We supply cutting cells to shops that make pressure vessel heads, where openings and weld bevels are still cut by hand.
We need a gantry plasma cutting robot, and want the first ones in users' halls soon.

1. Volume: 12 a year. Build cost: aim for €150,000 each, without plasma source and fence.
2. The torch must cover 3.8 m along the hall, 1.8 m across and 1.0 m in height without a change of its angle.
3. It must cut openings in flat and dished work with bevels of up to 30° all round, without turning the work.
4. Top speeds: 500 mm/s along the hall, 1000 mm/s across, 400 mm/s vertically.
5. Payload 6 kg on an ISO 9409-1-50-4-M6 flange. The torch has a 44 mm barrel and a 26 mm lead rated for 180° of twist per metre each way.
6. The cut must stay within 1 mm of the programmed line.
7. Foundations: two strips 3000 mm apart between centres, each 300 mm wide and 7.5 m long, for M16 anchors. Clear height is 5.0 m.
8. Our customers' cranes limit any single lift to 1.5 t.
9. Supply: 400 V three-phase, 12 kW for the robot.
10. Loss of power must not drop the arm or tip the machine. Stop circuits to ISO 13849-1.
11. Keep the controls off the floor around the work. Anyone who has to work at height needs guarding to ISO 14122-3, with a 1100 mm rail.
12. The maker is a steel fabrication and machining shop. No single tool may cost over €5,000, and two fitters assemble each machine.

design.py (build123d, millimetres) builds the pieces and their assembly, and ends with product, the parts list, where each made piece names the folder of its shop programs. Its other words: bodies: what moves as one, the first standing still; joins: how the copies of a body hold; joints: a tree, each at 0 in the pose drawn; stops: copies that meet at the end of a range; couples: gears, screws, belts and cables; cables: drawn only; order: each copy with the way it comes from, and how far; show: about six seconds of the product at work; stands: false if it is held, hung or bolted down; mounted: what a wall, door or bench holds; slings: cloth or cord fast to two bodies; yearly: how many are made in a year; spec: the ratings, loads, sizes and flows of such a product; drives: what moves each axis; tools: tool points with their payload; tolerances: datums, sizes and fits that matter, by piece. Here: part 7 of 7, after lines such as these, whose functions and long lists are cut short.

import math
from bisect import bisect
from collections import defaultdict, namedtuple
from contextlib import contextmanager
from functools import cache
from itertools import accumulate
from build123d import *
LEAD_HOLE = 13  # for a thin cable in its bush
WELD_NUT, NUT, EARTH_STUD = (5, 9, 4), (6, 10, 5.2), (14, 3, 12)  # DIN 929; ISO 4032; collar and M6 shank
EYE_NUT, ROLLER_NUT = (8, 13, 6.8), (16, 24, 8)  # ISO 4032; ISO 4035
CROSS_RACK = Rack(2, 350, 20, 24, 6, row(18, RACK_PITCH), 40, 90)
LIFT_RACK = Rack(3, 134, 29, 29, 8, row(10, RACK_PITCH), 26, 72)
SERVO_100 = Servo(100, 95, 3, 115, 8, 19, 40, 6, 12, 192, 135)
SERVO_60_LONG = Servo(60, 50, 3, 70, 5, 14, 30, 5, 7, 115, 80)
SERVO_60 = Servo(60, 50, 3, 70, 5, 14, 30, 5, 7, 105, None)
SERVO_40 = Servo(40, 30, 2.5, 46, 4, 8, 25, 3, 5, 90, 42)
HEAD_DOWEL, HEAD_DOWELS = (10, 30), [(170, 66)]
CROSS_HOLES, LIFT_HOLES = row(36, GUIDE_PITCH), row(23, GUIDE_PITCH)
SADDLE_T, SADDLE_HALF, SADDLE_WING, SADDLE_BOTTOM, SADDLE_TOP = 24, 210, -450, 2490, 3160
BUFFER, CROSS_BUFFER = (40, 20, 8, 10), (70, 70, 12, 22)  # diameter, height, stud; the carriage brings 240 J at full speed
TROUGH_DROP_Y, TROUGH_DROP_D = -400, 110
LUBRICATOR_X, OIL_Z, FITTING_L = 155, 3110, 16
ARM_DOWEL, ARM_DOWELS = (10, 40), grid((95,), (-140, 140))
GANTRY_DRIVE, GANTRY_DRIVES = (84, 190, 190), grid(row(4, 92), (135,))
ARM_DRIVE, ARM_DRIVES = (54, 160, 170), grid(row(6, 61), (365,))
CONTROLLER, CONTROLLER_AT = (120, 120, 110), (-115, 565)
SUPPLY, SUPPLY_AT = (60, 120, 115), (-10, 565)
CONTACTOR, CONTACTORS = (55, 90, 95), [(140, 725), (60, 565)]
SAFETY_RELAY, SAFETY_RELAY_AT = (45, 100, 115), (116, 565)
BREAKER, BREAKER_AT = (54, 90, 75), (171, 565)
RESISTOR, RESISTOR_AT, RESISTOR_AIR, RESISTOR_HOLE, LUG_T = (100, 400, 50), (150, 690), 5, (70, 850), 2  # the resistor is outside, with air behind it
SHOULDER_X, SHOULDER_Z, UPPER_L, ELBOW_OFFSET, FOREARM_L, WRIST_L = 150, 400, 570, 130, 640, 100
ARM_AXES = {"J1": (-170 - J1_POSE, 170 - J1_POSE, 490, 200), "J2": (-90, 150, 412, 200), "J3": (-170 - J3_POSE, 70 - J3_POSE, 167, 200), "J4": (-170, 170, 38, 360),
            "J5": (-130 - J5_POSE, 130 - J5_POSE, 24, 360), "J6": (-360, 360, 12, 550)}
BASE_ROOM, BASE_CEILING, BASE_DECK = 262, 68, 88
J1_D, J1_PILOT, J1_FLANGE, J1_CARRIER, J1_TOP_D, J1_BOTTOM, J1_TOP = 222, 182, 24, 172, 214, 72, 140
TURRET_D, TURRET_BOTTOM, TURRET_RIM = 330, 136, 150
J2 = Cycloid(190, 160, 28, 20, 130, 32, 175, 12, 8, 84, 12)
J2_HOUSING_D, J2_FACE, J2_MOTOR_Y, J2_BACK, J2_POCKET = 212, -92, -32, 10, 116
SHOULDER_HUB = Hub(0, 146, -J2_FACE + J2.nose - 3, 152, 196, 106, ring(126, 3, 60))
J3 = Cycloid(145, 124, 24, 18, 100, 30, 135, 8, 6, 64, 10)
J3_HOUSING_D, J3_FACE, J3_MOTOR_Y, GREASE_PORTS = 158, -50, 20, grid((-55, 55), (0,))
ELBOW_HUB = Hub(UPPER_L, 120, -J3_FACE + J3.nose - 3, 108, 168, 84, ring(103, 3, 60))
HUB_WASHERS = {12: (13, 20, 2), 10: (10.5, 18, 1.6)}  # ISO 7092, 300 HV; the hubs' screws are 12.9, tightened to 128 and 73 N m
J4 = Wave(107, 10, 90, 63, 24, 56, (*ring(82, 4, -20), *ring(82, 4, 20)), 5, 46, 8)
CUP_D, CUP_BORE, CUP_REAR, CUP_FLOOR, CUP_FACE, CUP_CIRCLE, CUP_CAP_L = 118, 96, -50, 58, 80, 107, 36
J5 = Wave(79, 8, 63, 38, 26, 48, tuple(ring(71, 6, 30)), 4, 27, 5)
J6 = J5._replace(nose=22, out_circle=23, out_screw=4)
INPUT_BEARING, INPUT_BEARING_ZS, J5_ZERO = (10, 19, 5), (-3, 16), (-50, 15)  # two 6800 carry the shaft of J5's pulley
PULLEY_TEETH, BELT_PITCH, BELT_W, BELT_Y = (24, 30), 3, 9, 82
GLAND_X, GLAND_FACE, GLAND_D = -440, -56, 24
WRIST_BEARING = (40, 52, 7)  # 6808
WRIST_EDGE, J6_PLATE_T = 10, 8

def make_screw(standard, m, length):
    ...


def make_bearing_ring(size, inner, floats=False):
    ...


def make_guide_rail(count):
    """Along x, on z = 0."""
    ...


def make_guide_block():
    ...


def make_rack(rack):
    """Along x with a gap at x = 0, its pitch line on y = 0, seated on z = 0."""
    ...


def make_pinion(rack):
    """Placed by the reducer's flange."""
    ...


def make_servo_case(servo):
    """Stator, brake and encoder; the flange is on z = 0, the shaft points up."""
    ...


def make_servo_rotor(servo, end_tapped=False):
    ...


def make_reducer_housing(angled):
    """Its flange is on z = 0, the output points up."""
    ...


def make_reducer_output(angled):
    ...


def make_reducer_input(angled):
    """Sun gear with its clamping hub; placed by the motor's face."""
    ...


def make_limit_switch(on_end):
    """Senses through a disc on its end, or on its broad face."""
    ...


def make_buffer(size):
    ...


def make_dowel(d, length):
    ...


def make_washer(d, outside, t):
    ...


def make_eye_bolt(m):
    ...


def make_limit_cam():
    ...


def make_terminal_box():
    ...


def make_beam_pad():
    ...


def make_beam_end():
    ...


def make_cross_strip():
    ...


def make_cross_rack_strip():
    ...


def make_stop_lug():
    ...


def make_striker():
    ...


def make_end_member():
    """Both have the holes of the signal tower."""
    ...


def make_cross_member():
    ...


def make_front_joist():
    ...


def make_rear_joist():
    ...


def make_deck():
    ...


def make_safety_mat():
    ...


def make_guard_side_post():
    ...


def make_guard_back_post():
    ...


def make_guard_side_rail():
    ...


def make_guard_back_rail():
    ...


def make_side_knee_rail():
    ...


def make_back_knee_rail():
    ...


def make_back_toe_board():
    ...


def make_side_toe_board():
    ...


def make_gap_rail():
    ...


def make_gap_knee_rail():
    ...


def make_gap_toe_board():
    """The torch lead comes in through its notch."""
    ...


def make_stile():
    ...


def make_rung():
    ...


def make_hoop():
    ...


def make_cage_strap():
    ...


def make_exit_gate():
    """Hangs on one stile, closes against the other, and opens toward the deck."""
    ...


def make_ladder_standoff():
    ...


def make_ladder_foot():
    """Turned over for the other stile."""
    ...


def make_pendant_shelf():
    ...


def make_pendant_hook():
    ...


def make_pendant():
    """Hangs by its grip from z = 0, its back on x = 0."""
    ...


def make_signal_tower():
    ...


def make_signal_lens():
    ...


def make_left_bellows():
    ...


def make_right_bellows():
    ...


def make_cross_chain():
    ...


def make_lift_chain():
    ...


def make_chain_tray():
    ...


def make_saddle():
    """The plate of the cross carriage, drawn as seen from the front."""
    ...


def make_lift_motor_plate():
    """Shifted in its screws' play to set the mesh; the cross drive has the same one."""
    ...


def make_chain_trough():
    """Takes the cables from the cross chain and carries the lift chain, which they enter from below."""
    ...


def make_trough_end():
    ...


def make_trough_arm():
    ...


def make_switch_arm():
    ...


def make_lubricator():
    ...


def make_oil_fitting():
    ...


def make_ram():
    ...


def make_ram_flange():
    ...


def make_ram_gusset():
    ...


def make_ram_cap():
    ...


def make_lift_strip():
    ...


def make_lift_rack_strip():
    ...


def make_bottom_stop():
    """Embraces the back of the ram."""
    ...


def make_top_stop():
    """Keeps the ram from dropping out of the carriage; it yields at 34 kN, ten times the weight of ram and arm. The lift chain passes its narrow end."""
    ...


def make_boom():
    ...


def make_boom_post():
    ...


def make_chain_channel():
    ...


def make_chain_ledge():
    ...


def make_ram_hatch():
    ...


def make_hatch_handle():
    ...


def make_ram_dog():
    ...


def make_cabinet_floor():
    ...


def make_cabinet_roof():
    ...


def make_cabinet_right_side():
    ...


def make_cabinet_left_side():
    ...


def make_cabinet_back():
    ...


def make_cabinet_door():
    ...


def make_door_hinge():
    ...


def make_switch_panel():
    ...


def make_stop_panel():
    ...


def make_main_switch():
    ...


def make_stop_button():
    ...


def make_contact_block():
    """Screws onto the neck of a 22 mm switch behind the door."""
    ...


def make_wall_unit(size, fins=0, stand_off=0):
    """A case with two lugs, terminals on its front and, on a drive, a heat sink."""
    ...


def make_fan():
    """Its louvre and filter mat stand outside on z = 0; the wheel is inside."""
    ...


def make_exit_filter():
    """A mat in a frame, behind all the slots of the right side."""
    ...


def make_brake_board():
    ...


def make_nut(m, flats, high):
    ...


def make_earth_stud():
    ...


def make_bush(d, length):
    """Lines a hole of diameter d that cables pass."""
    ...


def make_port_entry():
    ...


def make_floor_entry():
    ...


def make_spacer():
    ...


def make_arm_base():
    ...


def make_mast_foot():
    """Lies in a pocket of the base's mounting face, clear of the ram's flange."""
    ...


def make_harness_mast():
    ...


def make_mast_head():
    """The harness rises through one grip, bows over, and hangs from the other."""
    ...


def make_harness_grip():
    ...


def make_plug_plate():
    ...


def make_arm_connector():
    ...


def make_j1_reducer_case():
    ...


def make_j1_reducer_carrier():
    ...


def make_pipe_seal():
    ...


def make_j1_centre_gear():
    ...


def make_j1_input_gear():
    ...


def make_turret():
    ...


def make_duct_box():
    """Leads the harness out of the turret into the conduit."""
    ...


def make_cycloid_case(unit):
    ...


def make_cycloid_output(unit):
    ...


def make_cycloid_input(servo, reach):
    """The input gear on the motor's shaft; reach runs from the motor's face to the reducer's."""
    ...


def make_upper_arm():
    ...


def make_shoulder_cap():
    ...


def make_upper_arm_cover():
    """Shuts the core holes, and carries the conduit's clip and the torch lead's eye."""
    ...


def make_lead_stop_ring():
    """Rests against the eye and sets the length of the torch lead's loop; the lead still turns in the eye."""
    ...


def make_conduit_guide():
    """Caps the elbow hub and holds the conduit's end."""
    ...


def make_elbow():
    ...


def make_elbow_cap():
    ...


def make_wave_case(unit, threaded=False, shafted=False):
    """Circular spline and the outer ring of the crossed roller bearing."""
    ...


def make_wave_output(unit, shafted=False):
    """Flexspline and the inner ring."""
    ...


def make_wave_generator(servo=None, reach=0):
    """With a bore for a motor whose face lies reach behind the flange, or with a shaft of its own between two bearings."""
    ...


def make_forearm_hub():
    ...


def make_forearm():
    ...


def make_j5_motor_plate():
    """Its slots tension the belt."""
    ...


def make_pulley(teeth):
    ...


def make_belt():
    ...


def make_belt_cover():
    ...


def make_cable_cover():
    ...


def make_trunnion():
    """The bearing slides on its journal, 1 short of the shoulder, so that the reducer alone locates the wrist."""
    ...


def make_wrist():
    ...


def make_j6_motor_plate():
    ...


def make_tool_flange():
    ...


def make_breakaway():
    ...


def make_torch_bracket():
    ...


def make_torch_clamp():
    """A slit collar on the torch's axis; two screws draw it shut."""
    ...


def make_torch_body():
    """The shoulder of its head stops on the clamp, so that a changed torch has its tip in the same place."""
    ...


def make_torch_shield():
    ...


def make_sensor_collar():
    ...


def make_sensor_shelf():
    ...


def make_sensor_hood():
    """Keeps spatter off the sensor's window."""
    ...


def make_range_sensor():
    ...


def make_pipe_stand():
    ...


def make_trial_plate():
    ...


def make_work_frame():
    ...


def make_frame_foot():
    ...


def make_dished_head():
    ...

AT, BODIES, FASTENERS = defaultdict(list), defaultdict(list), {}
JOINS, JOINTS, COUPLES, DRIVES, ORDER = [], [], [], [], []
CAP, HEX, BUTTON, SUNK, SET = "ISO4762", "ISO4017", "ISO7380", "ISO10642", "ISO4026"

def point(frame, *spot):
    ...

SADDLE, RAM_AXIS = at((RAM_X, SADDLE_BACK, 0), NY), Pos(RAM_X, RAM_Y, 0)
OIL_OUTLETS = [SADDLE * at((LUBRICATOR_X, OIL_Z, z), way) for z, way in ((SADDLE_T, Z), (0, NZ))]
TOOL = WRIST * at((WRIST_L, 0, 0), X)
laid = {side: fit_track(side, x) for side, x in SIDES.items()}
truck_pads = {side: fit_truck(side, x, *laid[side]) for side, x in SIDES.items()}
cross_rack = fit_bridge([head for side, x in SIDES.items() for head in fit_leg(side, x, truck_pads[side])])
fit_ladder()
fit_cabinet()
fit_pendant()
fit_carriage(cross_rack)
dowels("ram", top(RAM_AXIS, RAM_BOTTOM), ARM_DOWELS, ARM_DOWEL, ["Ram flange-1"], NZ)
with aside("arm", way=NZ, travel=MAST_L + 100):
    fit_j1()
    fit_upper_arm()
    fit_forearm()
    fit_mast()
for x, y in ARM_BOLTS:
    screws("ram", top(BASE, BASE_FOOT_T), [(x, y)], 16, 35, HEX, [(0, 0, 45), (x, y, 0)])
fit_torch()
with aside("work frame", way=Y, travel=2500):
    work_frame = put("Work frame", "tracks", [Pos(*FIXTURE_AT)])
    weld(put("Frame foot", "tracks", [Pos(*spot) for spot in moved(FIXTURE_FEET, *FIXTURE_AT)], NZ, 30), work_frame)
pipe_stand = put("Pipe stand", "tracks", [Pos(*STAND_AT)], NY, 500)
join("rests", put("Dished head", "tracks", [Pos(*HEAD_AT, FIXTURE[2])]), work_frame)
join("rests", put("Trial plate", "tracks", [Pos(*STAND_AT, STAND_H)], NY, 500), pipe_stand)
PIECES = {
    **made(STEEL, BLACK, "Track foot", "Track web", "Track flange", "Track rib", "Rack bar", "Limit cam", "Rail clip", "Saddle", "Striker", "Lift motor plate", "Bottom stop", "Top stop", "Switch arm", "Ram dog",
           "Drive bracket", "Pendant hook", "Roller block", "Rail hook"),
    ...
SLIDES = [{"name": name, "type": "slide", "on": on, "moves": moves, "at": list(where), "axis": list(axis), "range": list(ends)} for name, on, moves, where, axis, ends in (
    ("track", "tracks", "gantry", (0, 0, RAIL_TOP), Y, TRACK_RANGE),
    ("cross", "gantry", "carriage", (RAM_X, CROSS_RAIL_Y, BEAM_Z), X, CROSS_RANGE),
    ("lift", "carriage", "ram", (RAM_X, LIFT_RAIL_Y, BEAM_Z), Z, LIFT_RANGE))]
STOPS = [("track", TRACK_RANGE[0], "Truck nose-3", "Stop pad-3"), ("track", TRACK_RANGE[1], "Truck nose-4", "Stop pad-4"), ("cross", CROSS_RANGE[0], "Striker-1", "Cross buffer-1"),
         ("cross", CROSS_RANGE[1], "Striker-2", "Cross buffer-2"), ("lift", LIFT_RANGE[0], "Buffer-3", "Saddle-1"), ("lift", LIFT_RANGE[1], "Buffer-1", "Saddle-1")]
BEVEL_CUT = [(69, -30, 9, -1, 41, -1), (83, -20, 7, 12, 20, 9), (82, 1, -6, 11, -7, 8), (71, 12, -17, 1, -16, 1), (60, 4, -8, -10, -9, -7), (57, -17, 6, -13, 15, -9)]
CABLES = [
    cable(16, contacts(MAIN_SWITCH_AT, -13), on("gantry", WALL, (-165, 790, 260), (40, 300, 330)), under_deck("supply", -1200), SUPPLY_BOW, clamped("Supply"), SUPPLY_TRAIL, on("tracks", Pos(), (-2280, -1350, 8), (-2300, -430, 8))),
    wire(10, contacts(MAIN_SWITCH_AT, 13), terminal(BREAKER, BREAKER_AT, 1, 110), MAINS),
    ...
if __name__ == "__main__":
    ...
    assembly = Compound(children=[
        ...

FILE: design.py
        *[place * make_end_member() for place in AT["End member"]],  # End member
        *[place * make_cross_member() for place in AT["Cross member"]],  # Cross member
        *[place * make_front_joist() for place in AT["Front joist"]],  # Front joist
        *[place * make_rear_joist() for place in AT["Rear joist"]],  # Rear joist
        *[place * make_deck() for place in AT["Deck"]],  # Deck
        *[place * make_beam_pad() for place in AT["Beam pad"]],  # Beam pad
        *[place * make_cross_strip() for place in AT["Cross strip"]],  # Cross strip
        *[place * make_cross_rack_strip() for place in AT["Cross rack strip"]],  # Cross rack strip
        *[place * make_stop_lug() for place in AT["Stop lug"]],  # Stop lug
        *[place * make_limit_cam() for place in AT["Beam limit cam"]],  # Beam limit cam
        *[place * make_beam_end() for place in AT["Beam end"]],  # Beam end
        *[place * make_guard_side_post() for place in AT["Guard side post"]],  # Guard side post
        *[place * make_guard_side_rail() for place in AT["Guard side rail"]],  # Guard side rail
        *[place * make_side_knee_rail() for place in AT["Side knee rail"]],  # Side knee rail
        *[place * make_guard_back_post() for place in AT["Guard back post"]],  # Guard back post
        *[place * make_guard_back_rail() for place in AT["Guard back rail"]],  # Guard back rail
        *[place * make_back_knee_rail() for place in AT["Back knee rail"]],  # Back knee rail
        *[place * make_back_toe_board() for place in AT["Back toe board"]],  # Back toe board
        *[place * make_side_toe_board() for place in AT["Side toe board"]],  # Side toe board
        *[place * make_gap_rail() for place in AT["Gap rail"]],  # Gap rail
        *[place * make_gap_knee_rail() for place in AT["Gap knee rail"]],  # Gap knee rail
        *[place * make_gap_toe_board() for place in AT["Gap toe board"]],  # Gap toe board
        *[place * make_dowel(*HEAD_DOWEL) for place in AT["Dowel 10x30"]],  # Dowel 10x30
        *[place * make_buffer(CROSS_BUFFER) for place in AT["Cross buffer"]],  # Cross buffer
        *[place * make_guide_rail(len(CROSS_HOLES)) for place in AT["Cross rail"]],  # Cross rail
        *[place * make_chain_tray() for place in AT["Chain tray"]],  # Chain tray
        *[place * make_eye_bolt(16) for place in AT["Eye bolt M16"]],  # Eye bolt M16
        *[place * make_rack(CROSS_RACK) for place in AT["Cross rack"]],  # Cross rack
        *[place * make_stile() for place in AT["Stile"]],  # Stile
        *[place * make_rung() for place in AT["Rung"]],  # Rung
        *[place * make_hoop() for place in AT["Hoop"]],  # Hoop
        *[place * make_cage_strap() for place in AT["Cage strap"]],  # Cage strap
        *[place * make_ladder_standoff() for place in AT["Ladder standoff"]],  # Ladder standoff
        *[place * make_ladder_foot() for place in AT["Ladder foot"]],  # Ladder foot
        *[place * make_exit_gate() for place in AT["Exit gate"]],  # Exit gate
        *[place * make_cabinet_floor() for place in AT["Cabinet floor"]],  # Cabinet floor
        *[place * make_cabinet_right_side() for place in AT["Cabinet right side"]],  # Cabinet right side
        *[place * make_cabinet_left_side() for place in AT["Cabinet left side"]],  # Cabinet left side
        *[place * make_cabinet_roof() for place in AT["Cabinet roof"]],  # Cabinet roof
        *[place * make_cabinet_back() for place in AT["Cabinet back"]],  # Cabinet back
        *[place * make_nut(*WELD_NUT) for place in AT["Weld nut M5"]],  # Weld nut M5
        *[place * make_earth_stud() for place in AT["Earth stud"]],  # Earth stud
        *[place * make_nut(*NUT) for place in AT["Nut M6"]],  # Nut M6
        *[place * make_eye_bolt(8) for place in AT["Eye bolt M8"]],  # Eye bolt M8
        *[place * make_nut(*EYE_NUT) for place in AT["Nut M8"]],  # Nut M8
        *[place * make_port_entry() for place in AT["Port entry"]],  # Port entry
        *[place * make_fan() for place in AT["Fan"]],  # Fan
        *[place * make_exit_filter() for place in AT["Exit filter"]],  # Exit filter
        *[place * make_wall_unit(GANTRY_DRIVE, 12) for place in AT["Gantry servo amplifier"]],  # Gantry servo amplifier
        *[place * make_wall_unit(ARM_DRIVE, 10) for place in AT["Arm servo amplifier"]],  # Arm servo amplifier
        *[place * make_wall_unit(CONTROLLER) for place in AT["Motion controller"]],  # Motion controller
        *[place * make_wall_unit(SUPPLY) for place in AT["Power supply"]],  # Power supply
        *[place * make_wall_unit(CONTACTOR) for place in AT["Main contactor"]],  # Main contactor
        *[place * make_wall_unit(SAFETY_RELAY) for place in AT["Safety relay"]],  # Safety relay
        *[place * make_wall_unit(BREAKER) for place in AT["Circuit breaker"]],  # Circuit breaker
        *[place * make_wall_unit(RESISTOR, stand_off=RESISTOR_AIR) for place in AT["Braking resistor"]],  # Braking resistor
        *[place * make_bush(LEAD_HOLE, 6) for place in AT["Lead bush"]],  # Lead bush
        *[place * make_spacer() for place in AT["Board spacer"]],  # Board spacer
        *[place * make_brake_board() for place in AT["Brake board"]],  # Brake board
        *[place * make_safety_mat() for place in AT["Safety mat"]],  # Safety mat
        *[place * make_floor_entry() for place in AT["Floor entry"]],  # Floor entry
        *[place * make_cabinet_door() for place in AT["Cabinet door"]],  # Cabinet door
        *[place * make_switch_panel() for place in AT["Switch panel"]],  # Switch panel
        *[place * make_main_switch() for place in AT["Main switch"]],  # Main switch
        *[place * make_contact_block() for place in AT["Main switch contacts"]],  # Main switch contacts
        *[place * make_stop_panel() for place in AT["Stop panel"]],  # Stop panel
        *[place * make_stop_button() for place in AT["Emergency stop button"]],  # Emergency stop button
        *[place * make_contact_block() for place in AT["Emergency stop button contacts"]],  # Emergency stop button contacts
        *[place * make_door_hinge() for place in AT["Door hinge"]],  # Door hinge
        *[place * make_signal_tower() for place in AT["Signal tower"]],  # Signal tower
        *[place * make_signal_lens() for place in AT["Signal lens"]],  # Signal lens
        *[place * make_terminal_box() for place in AT["Terminal box"]],  # Terminal box
        *[place * make_pendant_shelf() for place in AT["Pendant shelf"]],  # Pendant shelf
        *[place * make_pendant_hook() for place in AT["Pendant hook"]],  # Pendant hook
        *[place * make_pendant() for place in AT["Pendant"]],  # Pendant
        *[place * make_guide_block() for place in AT["Cross guide block"]],  # Cross guide block
        *[place * make_ram() for place in AT["Ram"]],  # Ram
        *[place * make_ram_flange() for place in AT["Ram flange"]],  # Ram flange
        *[place * make_ram_gusset() for place in AT["Ram gusset"]],  # Ram gusset
        *[place * make_bottom_stop() for place in AT["Bottom stop"]],  # Bottom stop
        *[place * make_lift_rack_strip() for place in AT["Lift rack strip"]],  # Lift rack strip
        *[place * make_lift_strip() for place in AT["Lift strip"]],  # Lift strip
        *[place * make_chain_ledge() for place in AT["Chain ledge"]],  # Chain ledge
        *[place * make_ram_cap() for place in AT["Ram cap"]],  # Ram cap
        *[place * make_boom() for place in AT["Boom"]],  # Boom
        *[place * make_boom_post() for place in AT["Boom post"]],  # Boom post
        *[place * make_guide_rail(len(LIFT_HOLES)) for place in AT["Lift rail"]],  # Lift rail
        *[place * make_rack(LIFT_RACK) for place in AT["Lift rack"]],  # Lift rack
        *[place * make_buffer(BUFFER) for place in AT["Buffer"]],  # Buffer
        *[place * make_ram_hatch() for place in AT["Ram hatch"]],  # Ram hatch
        *[place * make_ram_dog() for place in AT["Ram dog"]],  # Ram dog
        *[place * make_hatch_handle() for place in AT["Hatch handle"]],  # Hatch handle
        *[place * make_chain_channel() for place in AT["Chain channel"]],  # Chain channel
        *[place * make_guide_block() for place in AT["Lift guide block"]],  # Lift guide block
        *[place * make_saddle() for place in AT["Saddle"]],  # Saddle
        *[place * make_striker() for place in AT["Striker"]],  # Striker
        *[place * make_limit_switch(on_end=False) for place in AT["Limit switch"]],  # Limit switch
        *[place * make_oil_fitting() for place in AT["Oil fitting"]],  # Oil fitting
        *[place * make_reducer_housing(angled=False) for place in AT["Lift reducer housing"]],  # Lift reducer housing
        *[place * make_reducer_output(angled=False) for place in AT["Lift reducer output"]],  # Lift reducer output
        *[place * make_reducer_input(angled=False) for place in AT["Lift reducer sun gear"]],  # Lift reducer sun gear
        *[place * make_lift_motor_plate() for place in AT["Lift motor plate"]],  # Lift motor plate
        *[place * make_pinion(LIFT_RACK) for place in AT["Lift pinion"]],  # Lift pinion
        *[place * make_top_stop() for place in AT["Top stop"]],  # Top stop
        *[place * make_reducer_housing(angled=False) for place in AT["Cross reducer housing"]],  # Cross reducer housing
        *[place * make_reducer_output(angled=False) for place in AT["Cross reducer output"]],  # Cross reducer output
        *[place * make_reducer_input(angled=False) for place in AT["Cross reducer sun gear"]],  # Cross reducer sun gear
        *[place * make_lift_motor_plate() for place in AT["Cross motor plate"]],  # Cross motor plate
        *[place * make_pinion(CROSS_RACK) for place in AT["Cross pinion"]],  # Cross pinion
        *[place * make_switch_arm() for place in AT["Switch arm"]],  # Switch arm
        *[place * make_chain_trough() for place in AT["Chain trough"]],  # Chain trough
        *[place * make_trough_end() for place in AT["Trough end"]],  # Trough end
        *[place * make_trough_arm() for place in AT["Trough arm"]],  # Trough arm
        *[place * make_bush(TROUGH_DROP_D, 6) for place in AT["Drop bush"]],  # Drop bush
        *[place * make_lubricator() for place in AT["Lubricator"]],  # Lubricator
        *[place * make_left_bellows() for place in AT["Left bellows"]],  # Left bellows
        *[place * make_right_bellows() for place in AT["Right bellows"]],  # Right bellows
        *[place * make_cross_chain() for place in AT["Cross chain"]],  # Cross chain
        *[place * make_lift_chain() for place in AT["Lift chain"]],  # Lift chain
        *[place * make_dowel(*ARM_DOWEL) for place in AT["Dowel 10x40"]],  # Dowel 10x40
        *[place * make_j1_reducer_case() for place in AT["J1 reducer case"]],  # J1 reducer case
        *[place * make_j1_reducer_carrier() for place in AT["J1 reducer carrier"]],  # J1 reducer carrier
        *[place * make_j1_centre_gear() for place in AT["J1 centre gear"]],  # J1 centre gear
        *[place * make_pipe_seal() for place in AT["Pipe seal"]],  # Pipe seal
        *[place * make_turret() for place in AT["Turret"]],  # Turret
        *[place * make_arm_base() for place in AT["Arm base"]],  # Arm base
        *[place * make_servo_case(SERVO_100) for place in AT["Shoulder servo stator"]],  # Shoulder servo stator
        *[place * make_servo_rotor(SERVO_100, end_tapped=True) for place in AT["Shoulder servo rotor"]],  # Shoulder servo rotor
        *[place * make_j1_input_gear() for place in AT["J1 input gear"]],  # J1 input gear
        *[place * make_plug_plate() for place in AT["Plug plate"]],  # Plug plate
        *[place * make_arm_connector() for place in AT["Arm connector"]],  # Arm connector
        *[place * make_arm_connector() for place in AT["Arm signal connector"]],  # Arm signal connector
        *[place * make_harness_grip() for place in AT["Harness grip"]],  # Harness grip
        *[place * make_mast_foot() for place in AT["Mast foot"]],  # Mast foot
        *[place * make_harness_mast() for place in AT["Harness mast"]],  # Harness mast
        *[place * make_mast_head() for place in AT["Mast head"]],  # Mast head
        *[place * make_cycloid_case(J2) for place in AT["J2 reducer case"]],  # J2 reducer case
        *[place * make_cycloid_output(J2) for place in AT["J2 reducer output"]],  # J2 reducer output
        *[place * make_cycloid_input(SERVO_100, J2_MOTOR_Y - J2_FACE) for place in AT["J2 reducer input gear"]],  # J2 reducer input gear
        *[place * make_duct_box() for place in AT["Duct box"]],  # Duct box
        *[place * make_upper_arm() for place in AT["Upper arm"]],  # Upper arm
        *[place * make_washer(*HUB_WASHERS[12]) for place in AT["Washer M12"]],  # Washer M12
        *[place * make_washer(*HUB_WASHERS[10]) for place in AT["Washer M10"]],  # Washer M10
        *[place * make_shoulder_cap() for place in AT["Shoulder cap"]],  # Shoulder cap
        *[place * make_upper_arm_cover() for place in AT["Upper arm cover"]],  # Upper arm cover
        *[place * make_lead_stop_ring() for place in AT["Lead stop ring"]],  # Lead stop ring
        *[place * make_elbow() for place in AT["Elbow"]],  # Elbow
        *[place * make_cycloid_case(J3) for place in AT["J3 reducer case"]],  # J3 reducer case
        *[place * make_cycloid_output(J3) for place in AT["J3 reducer output"]],  # J3 reducer output
        *[place * make_cycloid_input(SERVO_60_LONG, J3_MOTOR_Y - J3_FACE) for place in AT["J3 reducer input gear"]],  # J3 reducer input gear
        *[place * make_servo_case(SERVO_60_LONG) for place in AT["Elbow servo stator"]],  # Elbow servo stator
        *[place * make_servo_rotor(SERVO_60_LONG, end_tapped=True) for place in AT["Elbow servo rotor"]],  # Elbow servo rotor
        *[place * make_wave_case(J4, threaded=True) for place in AT["J4 reducer case"]],  # J4 reducer case
        *[place * make_wave_output(J4) for place in AT["J4 reducer output"]],  # J4 reducer output
        *[place * make_wave_generator(SERVO_60, CUP_FACE - CUP_FLOOR) for place in AT["J4 wave generator"]],  # J4 wave generator
        *[place * make_forearm_hub() for place in AT["Forearm hub"]],  # Forearm hub
        *[place * make_forearm() for place in AT["Forearm"]],  # Forearm
        *[place * make_bush(GLAND_D, 6) for place in AT["Forearm bush"]],  # Forearm bush
        *[place * make_servo_case(SERVO_60) for place in AT["Forearm servo stator"]],  # Forearm servo stator
        *[place * make_servo_rotor(SERVO_60, end_tapped=True) for place in AT["Forearm servo rotor"]],  # Forearm servo rotor
        *[place * make_elbow_cap() for place in AT["Elbow cap"]],  # Elbow cap
        *[place * make_wrist() for place in AT["Wrist"]],  # Wrist
        *[place * make_bearing_ring(WRIST_BEARING, inner=False, floats=True) for place in AT["Wrist bearing outer ring"]],  # Wrist bearing outer ring
        *[place * make_bearing_ring(WRIST_BEARING, inner=True, floats=True) for place in AT["Wrist bearing inner ring"]],  # Wrist bearing inner ring
        *[place * make_wave_case(J5, shafted=True) for place in AT["J5 reducer case"]],  # J5 reducer case
        *[place * make_wave_output(J5, shafted=True) for place in AT["J5 reducer output"]],  # J5 reducer output
        *[place * make_wave_generator() for place in AT["J5 wave generator"]],  # J5 wave generator
        *[place * make_bearing_ring(INPUT_BEARING, inner=False) for place in AT["J5 input bearing outer ring"]],  # J5 input bearing outer ring
        *[place * make_bearing_ring(INPUT_BEARING, inner=True) for place in AT["J5 input bearing inner ring"]],  # J5 input bearing inner ring
        *[place * make_trunnion() for place in AT["Trunnion"]],  # Trunnion
        *[place * make_j5_motor_plate() for place in AT["J5 motor plate"]],  # J5 motor plate
        *[place * make_servo_case(SERVO_40) for place in AT["Wrist servo stator"]],  # Wrist servo stator
        *[place * make_servo_rotor(SERVO_40, end_tapped=True) for place in AT["Wrist servo rotor"]],  # Wrist servo rotor
        *[place * make_pulley(PULLEY_TEETH[0]) for place in AT["Motor pulley"]],  # Motor pulley
        *[place * make_pulley(PULLEY_TEETH[1]) for place in AT["Reducer pulley"]],  # Reducer pulley
        *[place * make_belt() for place in AT["Toothed belt"]],  # Toothed belt
        *[place * make_j6_motor_plate() for place in AT["J6 motor plate"]],  # J6 motor plate
        *[place * make_wave_case(J6) for place in AT["J6 reducer case"]],  # J6 reducer case
        *[place * make_wave_output(J6) for place in AT["J6 reducer output"]],  # J6 reducer output
        *[place * make_wave_generator(SERVO_40, J6_PLATE_T + 3) for place in AT["J6 wave generator"]],  # J6 wave generator
        *[place * make_tool_flange() for place in AT["Tool flange"]],  # Tool flange
        *[place * make_belt_cover() for place in AT["Belt cover"]],  # Belt cover
        *[place * make_cable_cover() for place in AT["Cable cover"]],  # Cable cover
        *[place * make_conduit_guide() for place in AT["Conduit guide"]],  # Conduit guide
        *[place * make_breakaway() for place in AT["Torch breakaway"]],  # Torch breakaway
        *[place * make_torch_bracket() for place in AT["Torch bracket"]],  # Torch bracket
        *[place * make_torch_clamp() for place in AT["Torch clamp"]],  # Torch clamp
        *[place * make_torch_body() for place in AT["Plasma torch"]],  # Plasma torch
        *[place * make_sensor_collar() for place in AT["Sensor collar"]],  # Sensor collar
        *[place * make_sensor_shelf() for place in AT["Sensor shelf"]],  # Sensor shelf
        *[place * make_range_sensor() for place in AT["Range sensor"]],  # Range sensor
        *[place * make_sensor_hood() for place in AT["Sensor hood"]],  # Sensor hood
        *[place * make_torch_shield() for place in AT["Torch shield"]],  # Torch shield
        *[place * make_work_frame() for place in AT["Work frame"]],  # Work frame
        *[place * make_frame_foot() for place in AT["Frame foot"]],  # Frame foot
        *[place * make_pipe_stand() for place in AT["Pipe stand"]],  # Pipe stand
        *[place * make_dished_head() for place in AT["Dished head"]],  # Dished head
        *[place * make_trial_plate() for place in AT["Trial plate"]],  # Trial plate
        *[place * make_screw(BUTTON, 4, 12) for place in AT["Button screw M4x12, thread lock"]],  # Button screw M4x12, thread lock
        *[place * make_screw(BUTTON, 4, 16) for place in AT["Button screw M4x16, thread lock"]],  # Button screw M4x16, thread lock
        *[place * make_screw(BUTTON, 5, 8) for place in AT["Button screw M5x8, thread lock"]],  # Button screw M5x8, thread lock
        *[place * make_screw(BUTTON, 5, 10) for place in AT["Button screw M5x10, thread lock"]],  # Button screw M5x10, thread lock
        *[place * make_screw(BUTTON, 5, 12) for place in AT["Button screw M5x12, thread lock"]],  # Button screw M5x12, thread lock
        *[place * make_screw(BUTTON, 6, 10) for place in AT["Button screw M6x10, thread lock"]],  # Button screw M6x10, thread lock
        *[place * make_screw(BUTTON, 6, 12) for place in AT["Button screw M6x12, thread lock"]],  # Button screw M6x12, thread lock
        *[place * make_screw(BUTTON, 8, 10) for place in AT["Button screw M8x10, thread lock"]],  # Button screw M8x10, thread lock
        *[place * make_screw(BUTTON, 8, 25) for place in AT["Button screw M8x25, thread lock"]],  # Button screw M8x25, thread lock
        *[place * make_screw(CAP, 3, 6) for place in AT["Cap screw M3x6, thread lock"]],  # Cap screw M3x6, thread lock
        *[place * make_screw(CAP, 4, 6) for place in AT["Cap screw M4x6, thread lock"]],  # Cap screw M4x6, thread lock
        *[place * make_screw(CAP, 4, 8) for place in AT["Cap screw M4x8, thread lock"]],  # Cap screw M4x8, thread lock
        *[place * make_screw(CAP, 4, 10) for place in AT["Cap screw M4x10, thread lock"]],  # Cap screw M4x10, thread lock
        *[place * make_screw(CAP, 4, 12) for place in AT["Cap screw M4x12"]],  # Cap screw M4x12
        *[place * make_screw(CAP, 4, 16) for place in AT["Cap screw M4x16"]],  # Cap screw M4x16
        *[place * make_screw(CAP, 4, 25) for place in AT["Cap screw M4x25"]],  # Cap screw M4x25
        *[place * make_screw(CAP, 4, 45) for place in AT["Cap screw M4x45"]],  # Cap screw M4x45
        *[place * make_screw(CAP, 5, 16) for place in AT["Cap screw M5x16"]],  # Cap screw M5x16
        *[place * make_screw(CAP, 5, 16) for place in AT["Cap screw M5x16, thread lock"]],  # Cap screw M5x16, thread lock
        *[place * make_screw(CAP, 5, 20) for place in AT["Cap screw M5x20"]],  # Cap screw M5x20
        *[place * make_screw(CAP, 5, 25) for place in AT["Cap screw M5x25"]],  # Cap screw M5x25
        *[place * make_screw(CAP, 5, 30) for place in AT["Cap screw M5x30"]],  # Cap screw M5x30
        *[place * make_screw(CAP, 5, 35) for place in AT["Cap screw M5x35"]],  # Cap screw M5x35
        *[place * make_screw(CAP, 5, 50) for place in AT["Cap screw M5x50, thread lock"]],  # Cap screw M5x50, thread lock
        *[place * make_screw(CAP, 6, 16) for place in AT["Cap screw M6x16, thread lock"]],  # Cap screw M6x16, thread lock
        *[place * make_screw(CAP, 6, 25) for place in AT["Cap screw M6x25"]],  # Cap screw M6x25
        *[place * make_screw(CAP, 6, 30) for place in AT["Cap screw M6x30"]],  # Cap screw M6x30
        *[place * make_screw(CAP, 6, 30) for place in AT["Cap screw M6x30, thread lock"]],  # Cap screw M6x30, thread lock
        *[place * make_screw(CAP, 6, 50) for place in AT["Cap screw M6x50"]],  # Cap screw M6x50
        *[place * make_screw(CAP, 8, 16) for place in AT["Cap screw M8x16, thread lock"]],  # Cap screw M8x16, thread lock
        *[place * make_screw(CAP, 8, 20) for place in AT["Cap screw M8x20, thread lock"]],  # Cap screw M8x20, thread lock
        *[place * make_screw(CAP, 8, 25) for place in AT["Cap screw M8x25"]],  # Cap screw M8x25
        *[place * make_screw(CAP, 8, 30) for place in AT["Cap screw M8x30"]],  # Cap screw M8x30
        *[place * make_screw(CAP, 8, 35) for place in AT["Cap screw M8x35"]],  # Cap screw M8x35
        *[place * make_screw(CAP, 8, 50) for place in AT["Cap screw M8x50"]],  # Cap screw M8x50
        *[place * make_screw(CAP, 8, 80) for place in AT["Cap screw M8x80"]],  # Cap screw M8x80
        *[place * make_screw(CAP, 10, 20) for place in AT["Cap screw M10x20, thread lock"]],  # Cap screw M10x20, thread lock
        *[place * make_screw(CAP, 10, 25) for place in AT["Cap screw M10x25, thread lock"]],  # Cap screw M10x25, thread lock
        *[place * make_screw(CAP, 10, 30) for place in AT["Cap screw M10x30"]],  # Cap screw M10x30
        *[place * make_screw(CAP, 10, 35) for place in AT["Cap screw M10x35"]],  # Cap screw M10x35
        *[place * make_screw(CAP, 10, 40) for place in AT["Cap screw M10x40"]],  # Cap screw M10x40
        *[place * make_screw(CAP, 10, 45) for place in AT["Cap screw M10x45"]],  # Cap screw M10x45
        *[place * make_screw(CAP, 12, 30) for place in AT["Cap screw M12x30, thread lock"]],  # Cap screw M12x30, thread lock
        *[place * make_screw(CAP, 12, 45) for place in AT["Cap screw M12x45"]],  # Cap screw M12x45
        *[place * make_screw(CAP, 16, 45) for place in AT["Cap screw M16x45, thread lock"]],  # Cap screw M16x45, thread lock
        *[place * make_screw(CAP, 16, 60) for place in AT["Cap screw M16x60"]],  # Cap screw M16x60
        *[place * make_screw(SUNK, 6, 16) for place in AT["Countersunk screw M6x16, thread lock"]],  # Countersunk screw M6x16, thread lock
        *[place * make_screw(SUNK, 6, 20) for place in AT["Countersunk screw M6x20"]],  # Countersunk screw M6x20
        *[place * make_screw(SUNK, 6, 20) for place in AT["Countersunk screw M6x20, thread lock"]],  # Countersunk screw M6x20, thread lock

        *[place * make_screw(HEX, 12, 30) for place in AT["Hexagon bolt M12x30, thread lock"]],  # Hexagon bolt M12x30, thread lock
        *[place * make_screw(HEX, 12, 35) for place in AT["Hexagon bolt M12x35, thread lock"]],  # Hexagon bolt M12x35, thread lock
        *[place * make_screw(HEX, 16, 35) for place in AT["Hexagon bolt M16x35, thread lock"]],  # Hexagon bolt M16x35, thread lock
        *[place * make_screw(SET, 3, 4) for place in AT["Set screw M3x4, thread lock"]],  # Set screw M3x4, thread lock
        *[place * make_screw(SET, 6, 10) for place in AT["Set screw M6x10, thread lock"]],  # Set screw M6x10, thread lock
        *[place * make_screw(SET, 8, 10) for place in AT["Set screw M8x10, thread lock"]],  # Set screw M8x10, thread lock
    ])

product = {
    "name": "Gantry plasma cutting robot",
    "yearly": 12,
    "pieces": PIECES,
    "bodies": dict(BODIES),
    "joins": JOINS,
    "joints": SLIDES + JOINTS,
    "stops": [{"joint": joint, "at": end, "between": between} for joint, end, *between in STOPS],
    "couples": COUPLES,
    "drives": DRIVES,
    "tools": [{"on": "Tool flange-1", "at": point(TOOL), "payload_kg": 6}],
    "slings": [["Left bellows-1", "gantry", "carriage"], ["Right bellows-1", "gantry", "carriage"], ["Cross chain-1", "gantry", "carriage"], ["Lift chain-1", "carriage", "ram"]],
    "cables": CABLES,
    "order": ORDER,
    "show": [
        {"move": {"track": -300, "cross": 1060, "lift": 150, **dict(zip(ARM_AXES, (71, -11, 6, 0, 6, 0)))}, "seconds": 1.4},
        {"move": {"lift": -38, **dict(zip(ARM_AXES, BEVEL_CUT[0]))}, "seconds": 0.6},
        *({"move": dict(zip(ARM_AXES, pose)), "seconds": 0.4, "steady": True} for pose in BEVEL_CUT[1:] + BEVEL_CUT[:1]),
        {"move": {"lift": 150}, "seconds": 0.5},
        {"move": dict.fromkeys(("track", "cross", "lift", *ARM_AXES), 0), "seconds": 1.4},
    ],
    "tolerances": {name: {"general": "ISO 2768-mK", "datums": [datum], "features": [{"at": where, "size": "H7", "ra": 1.6} for where in seats]} for name, datum, seats in (
        ("Arm base", [0, 145, 0], [[J1_PILOT / 2, 0, BASE_DECK - 8]]),
        ("Turret", [140, 0, TURRET_BOTTOM], [[J1_TOP_D / 2, 0, TURRET_BOTTOM + 2], [SHOULDER_X + J2.pilot / 2, J2_FACE + 10, SHOULDER_Z]]),
        ("Upper arm", [70, 0, SHOULDER_HUB.inner], [[J2.out / 2, 0, SHOULDER_HUB.inner + 2], [UPPER_L + J3.out / 2, 0, ELBOW_HUB.inner + 2]]),
        ("Elbow", [70, J3_FACE, 0], [[J3.pilot / 2, J3_FACE + 10, 0], [CUP_FACE - 3, J4.pilot / 2, ELBOW_OFFSET]]))}
    # The dowel holes get their last cut through both sides of each joint, squared and bolted; the arm's base is still bare then
    | {"together": [["Truck pad", "Leg packing"], ["Leg packing", "Leg foot"], ["Truck pad", "Leg foot"], ["Leg head", "Beam pad"], ["Ram flange", "Arm base"]]},
    "stands": False,
    # The tracks are anchored on site; the work frame and the pipe stand only stand on the floor
    "mounted": [f"{name}-{k + 1}" for name in ("Track foot", "Frame foot", "Pipe stand") for k in range(len(AT[name]))],
    "spec": {"grams": 3800000, "volts": 400, "watts": 12000, "mates": [["Tool flange-1", "PCD 50"]],
             "flows": [{"of": "oil", "bar": 5, "in": point(SADDLE, LUBRICATOR_X, SADDLE_TOP - 16, SADDLE_T / 2), "out": point(outlet, 0, 0, 2), "bore": 1.5} for outlet in OIL_OUTLETS]},
}
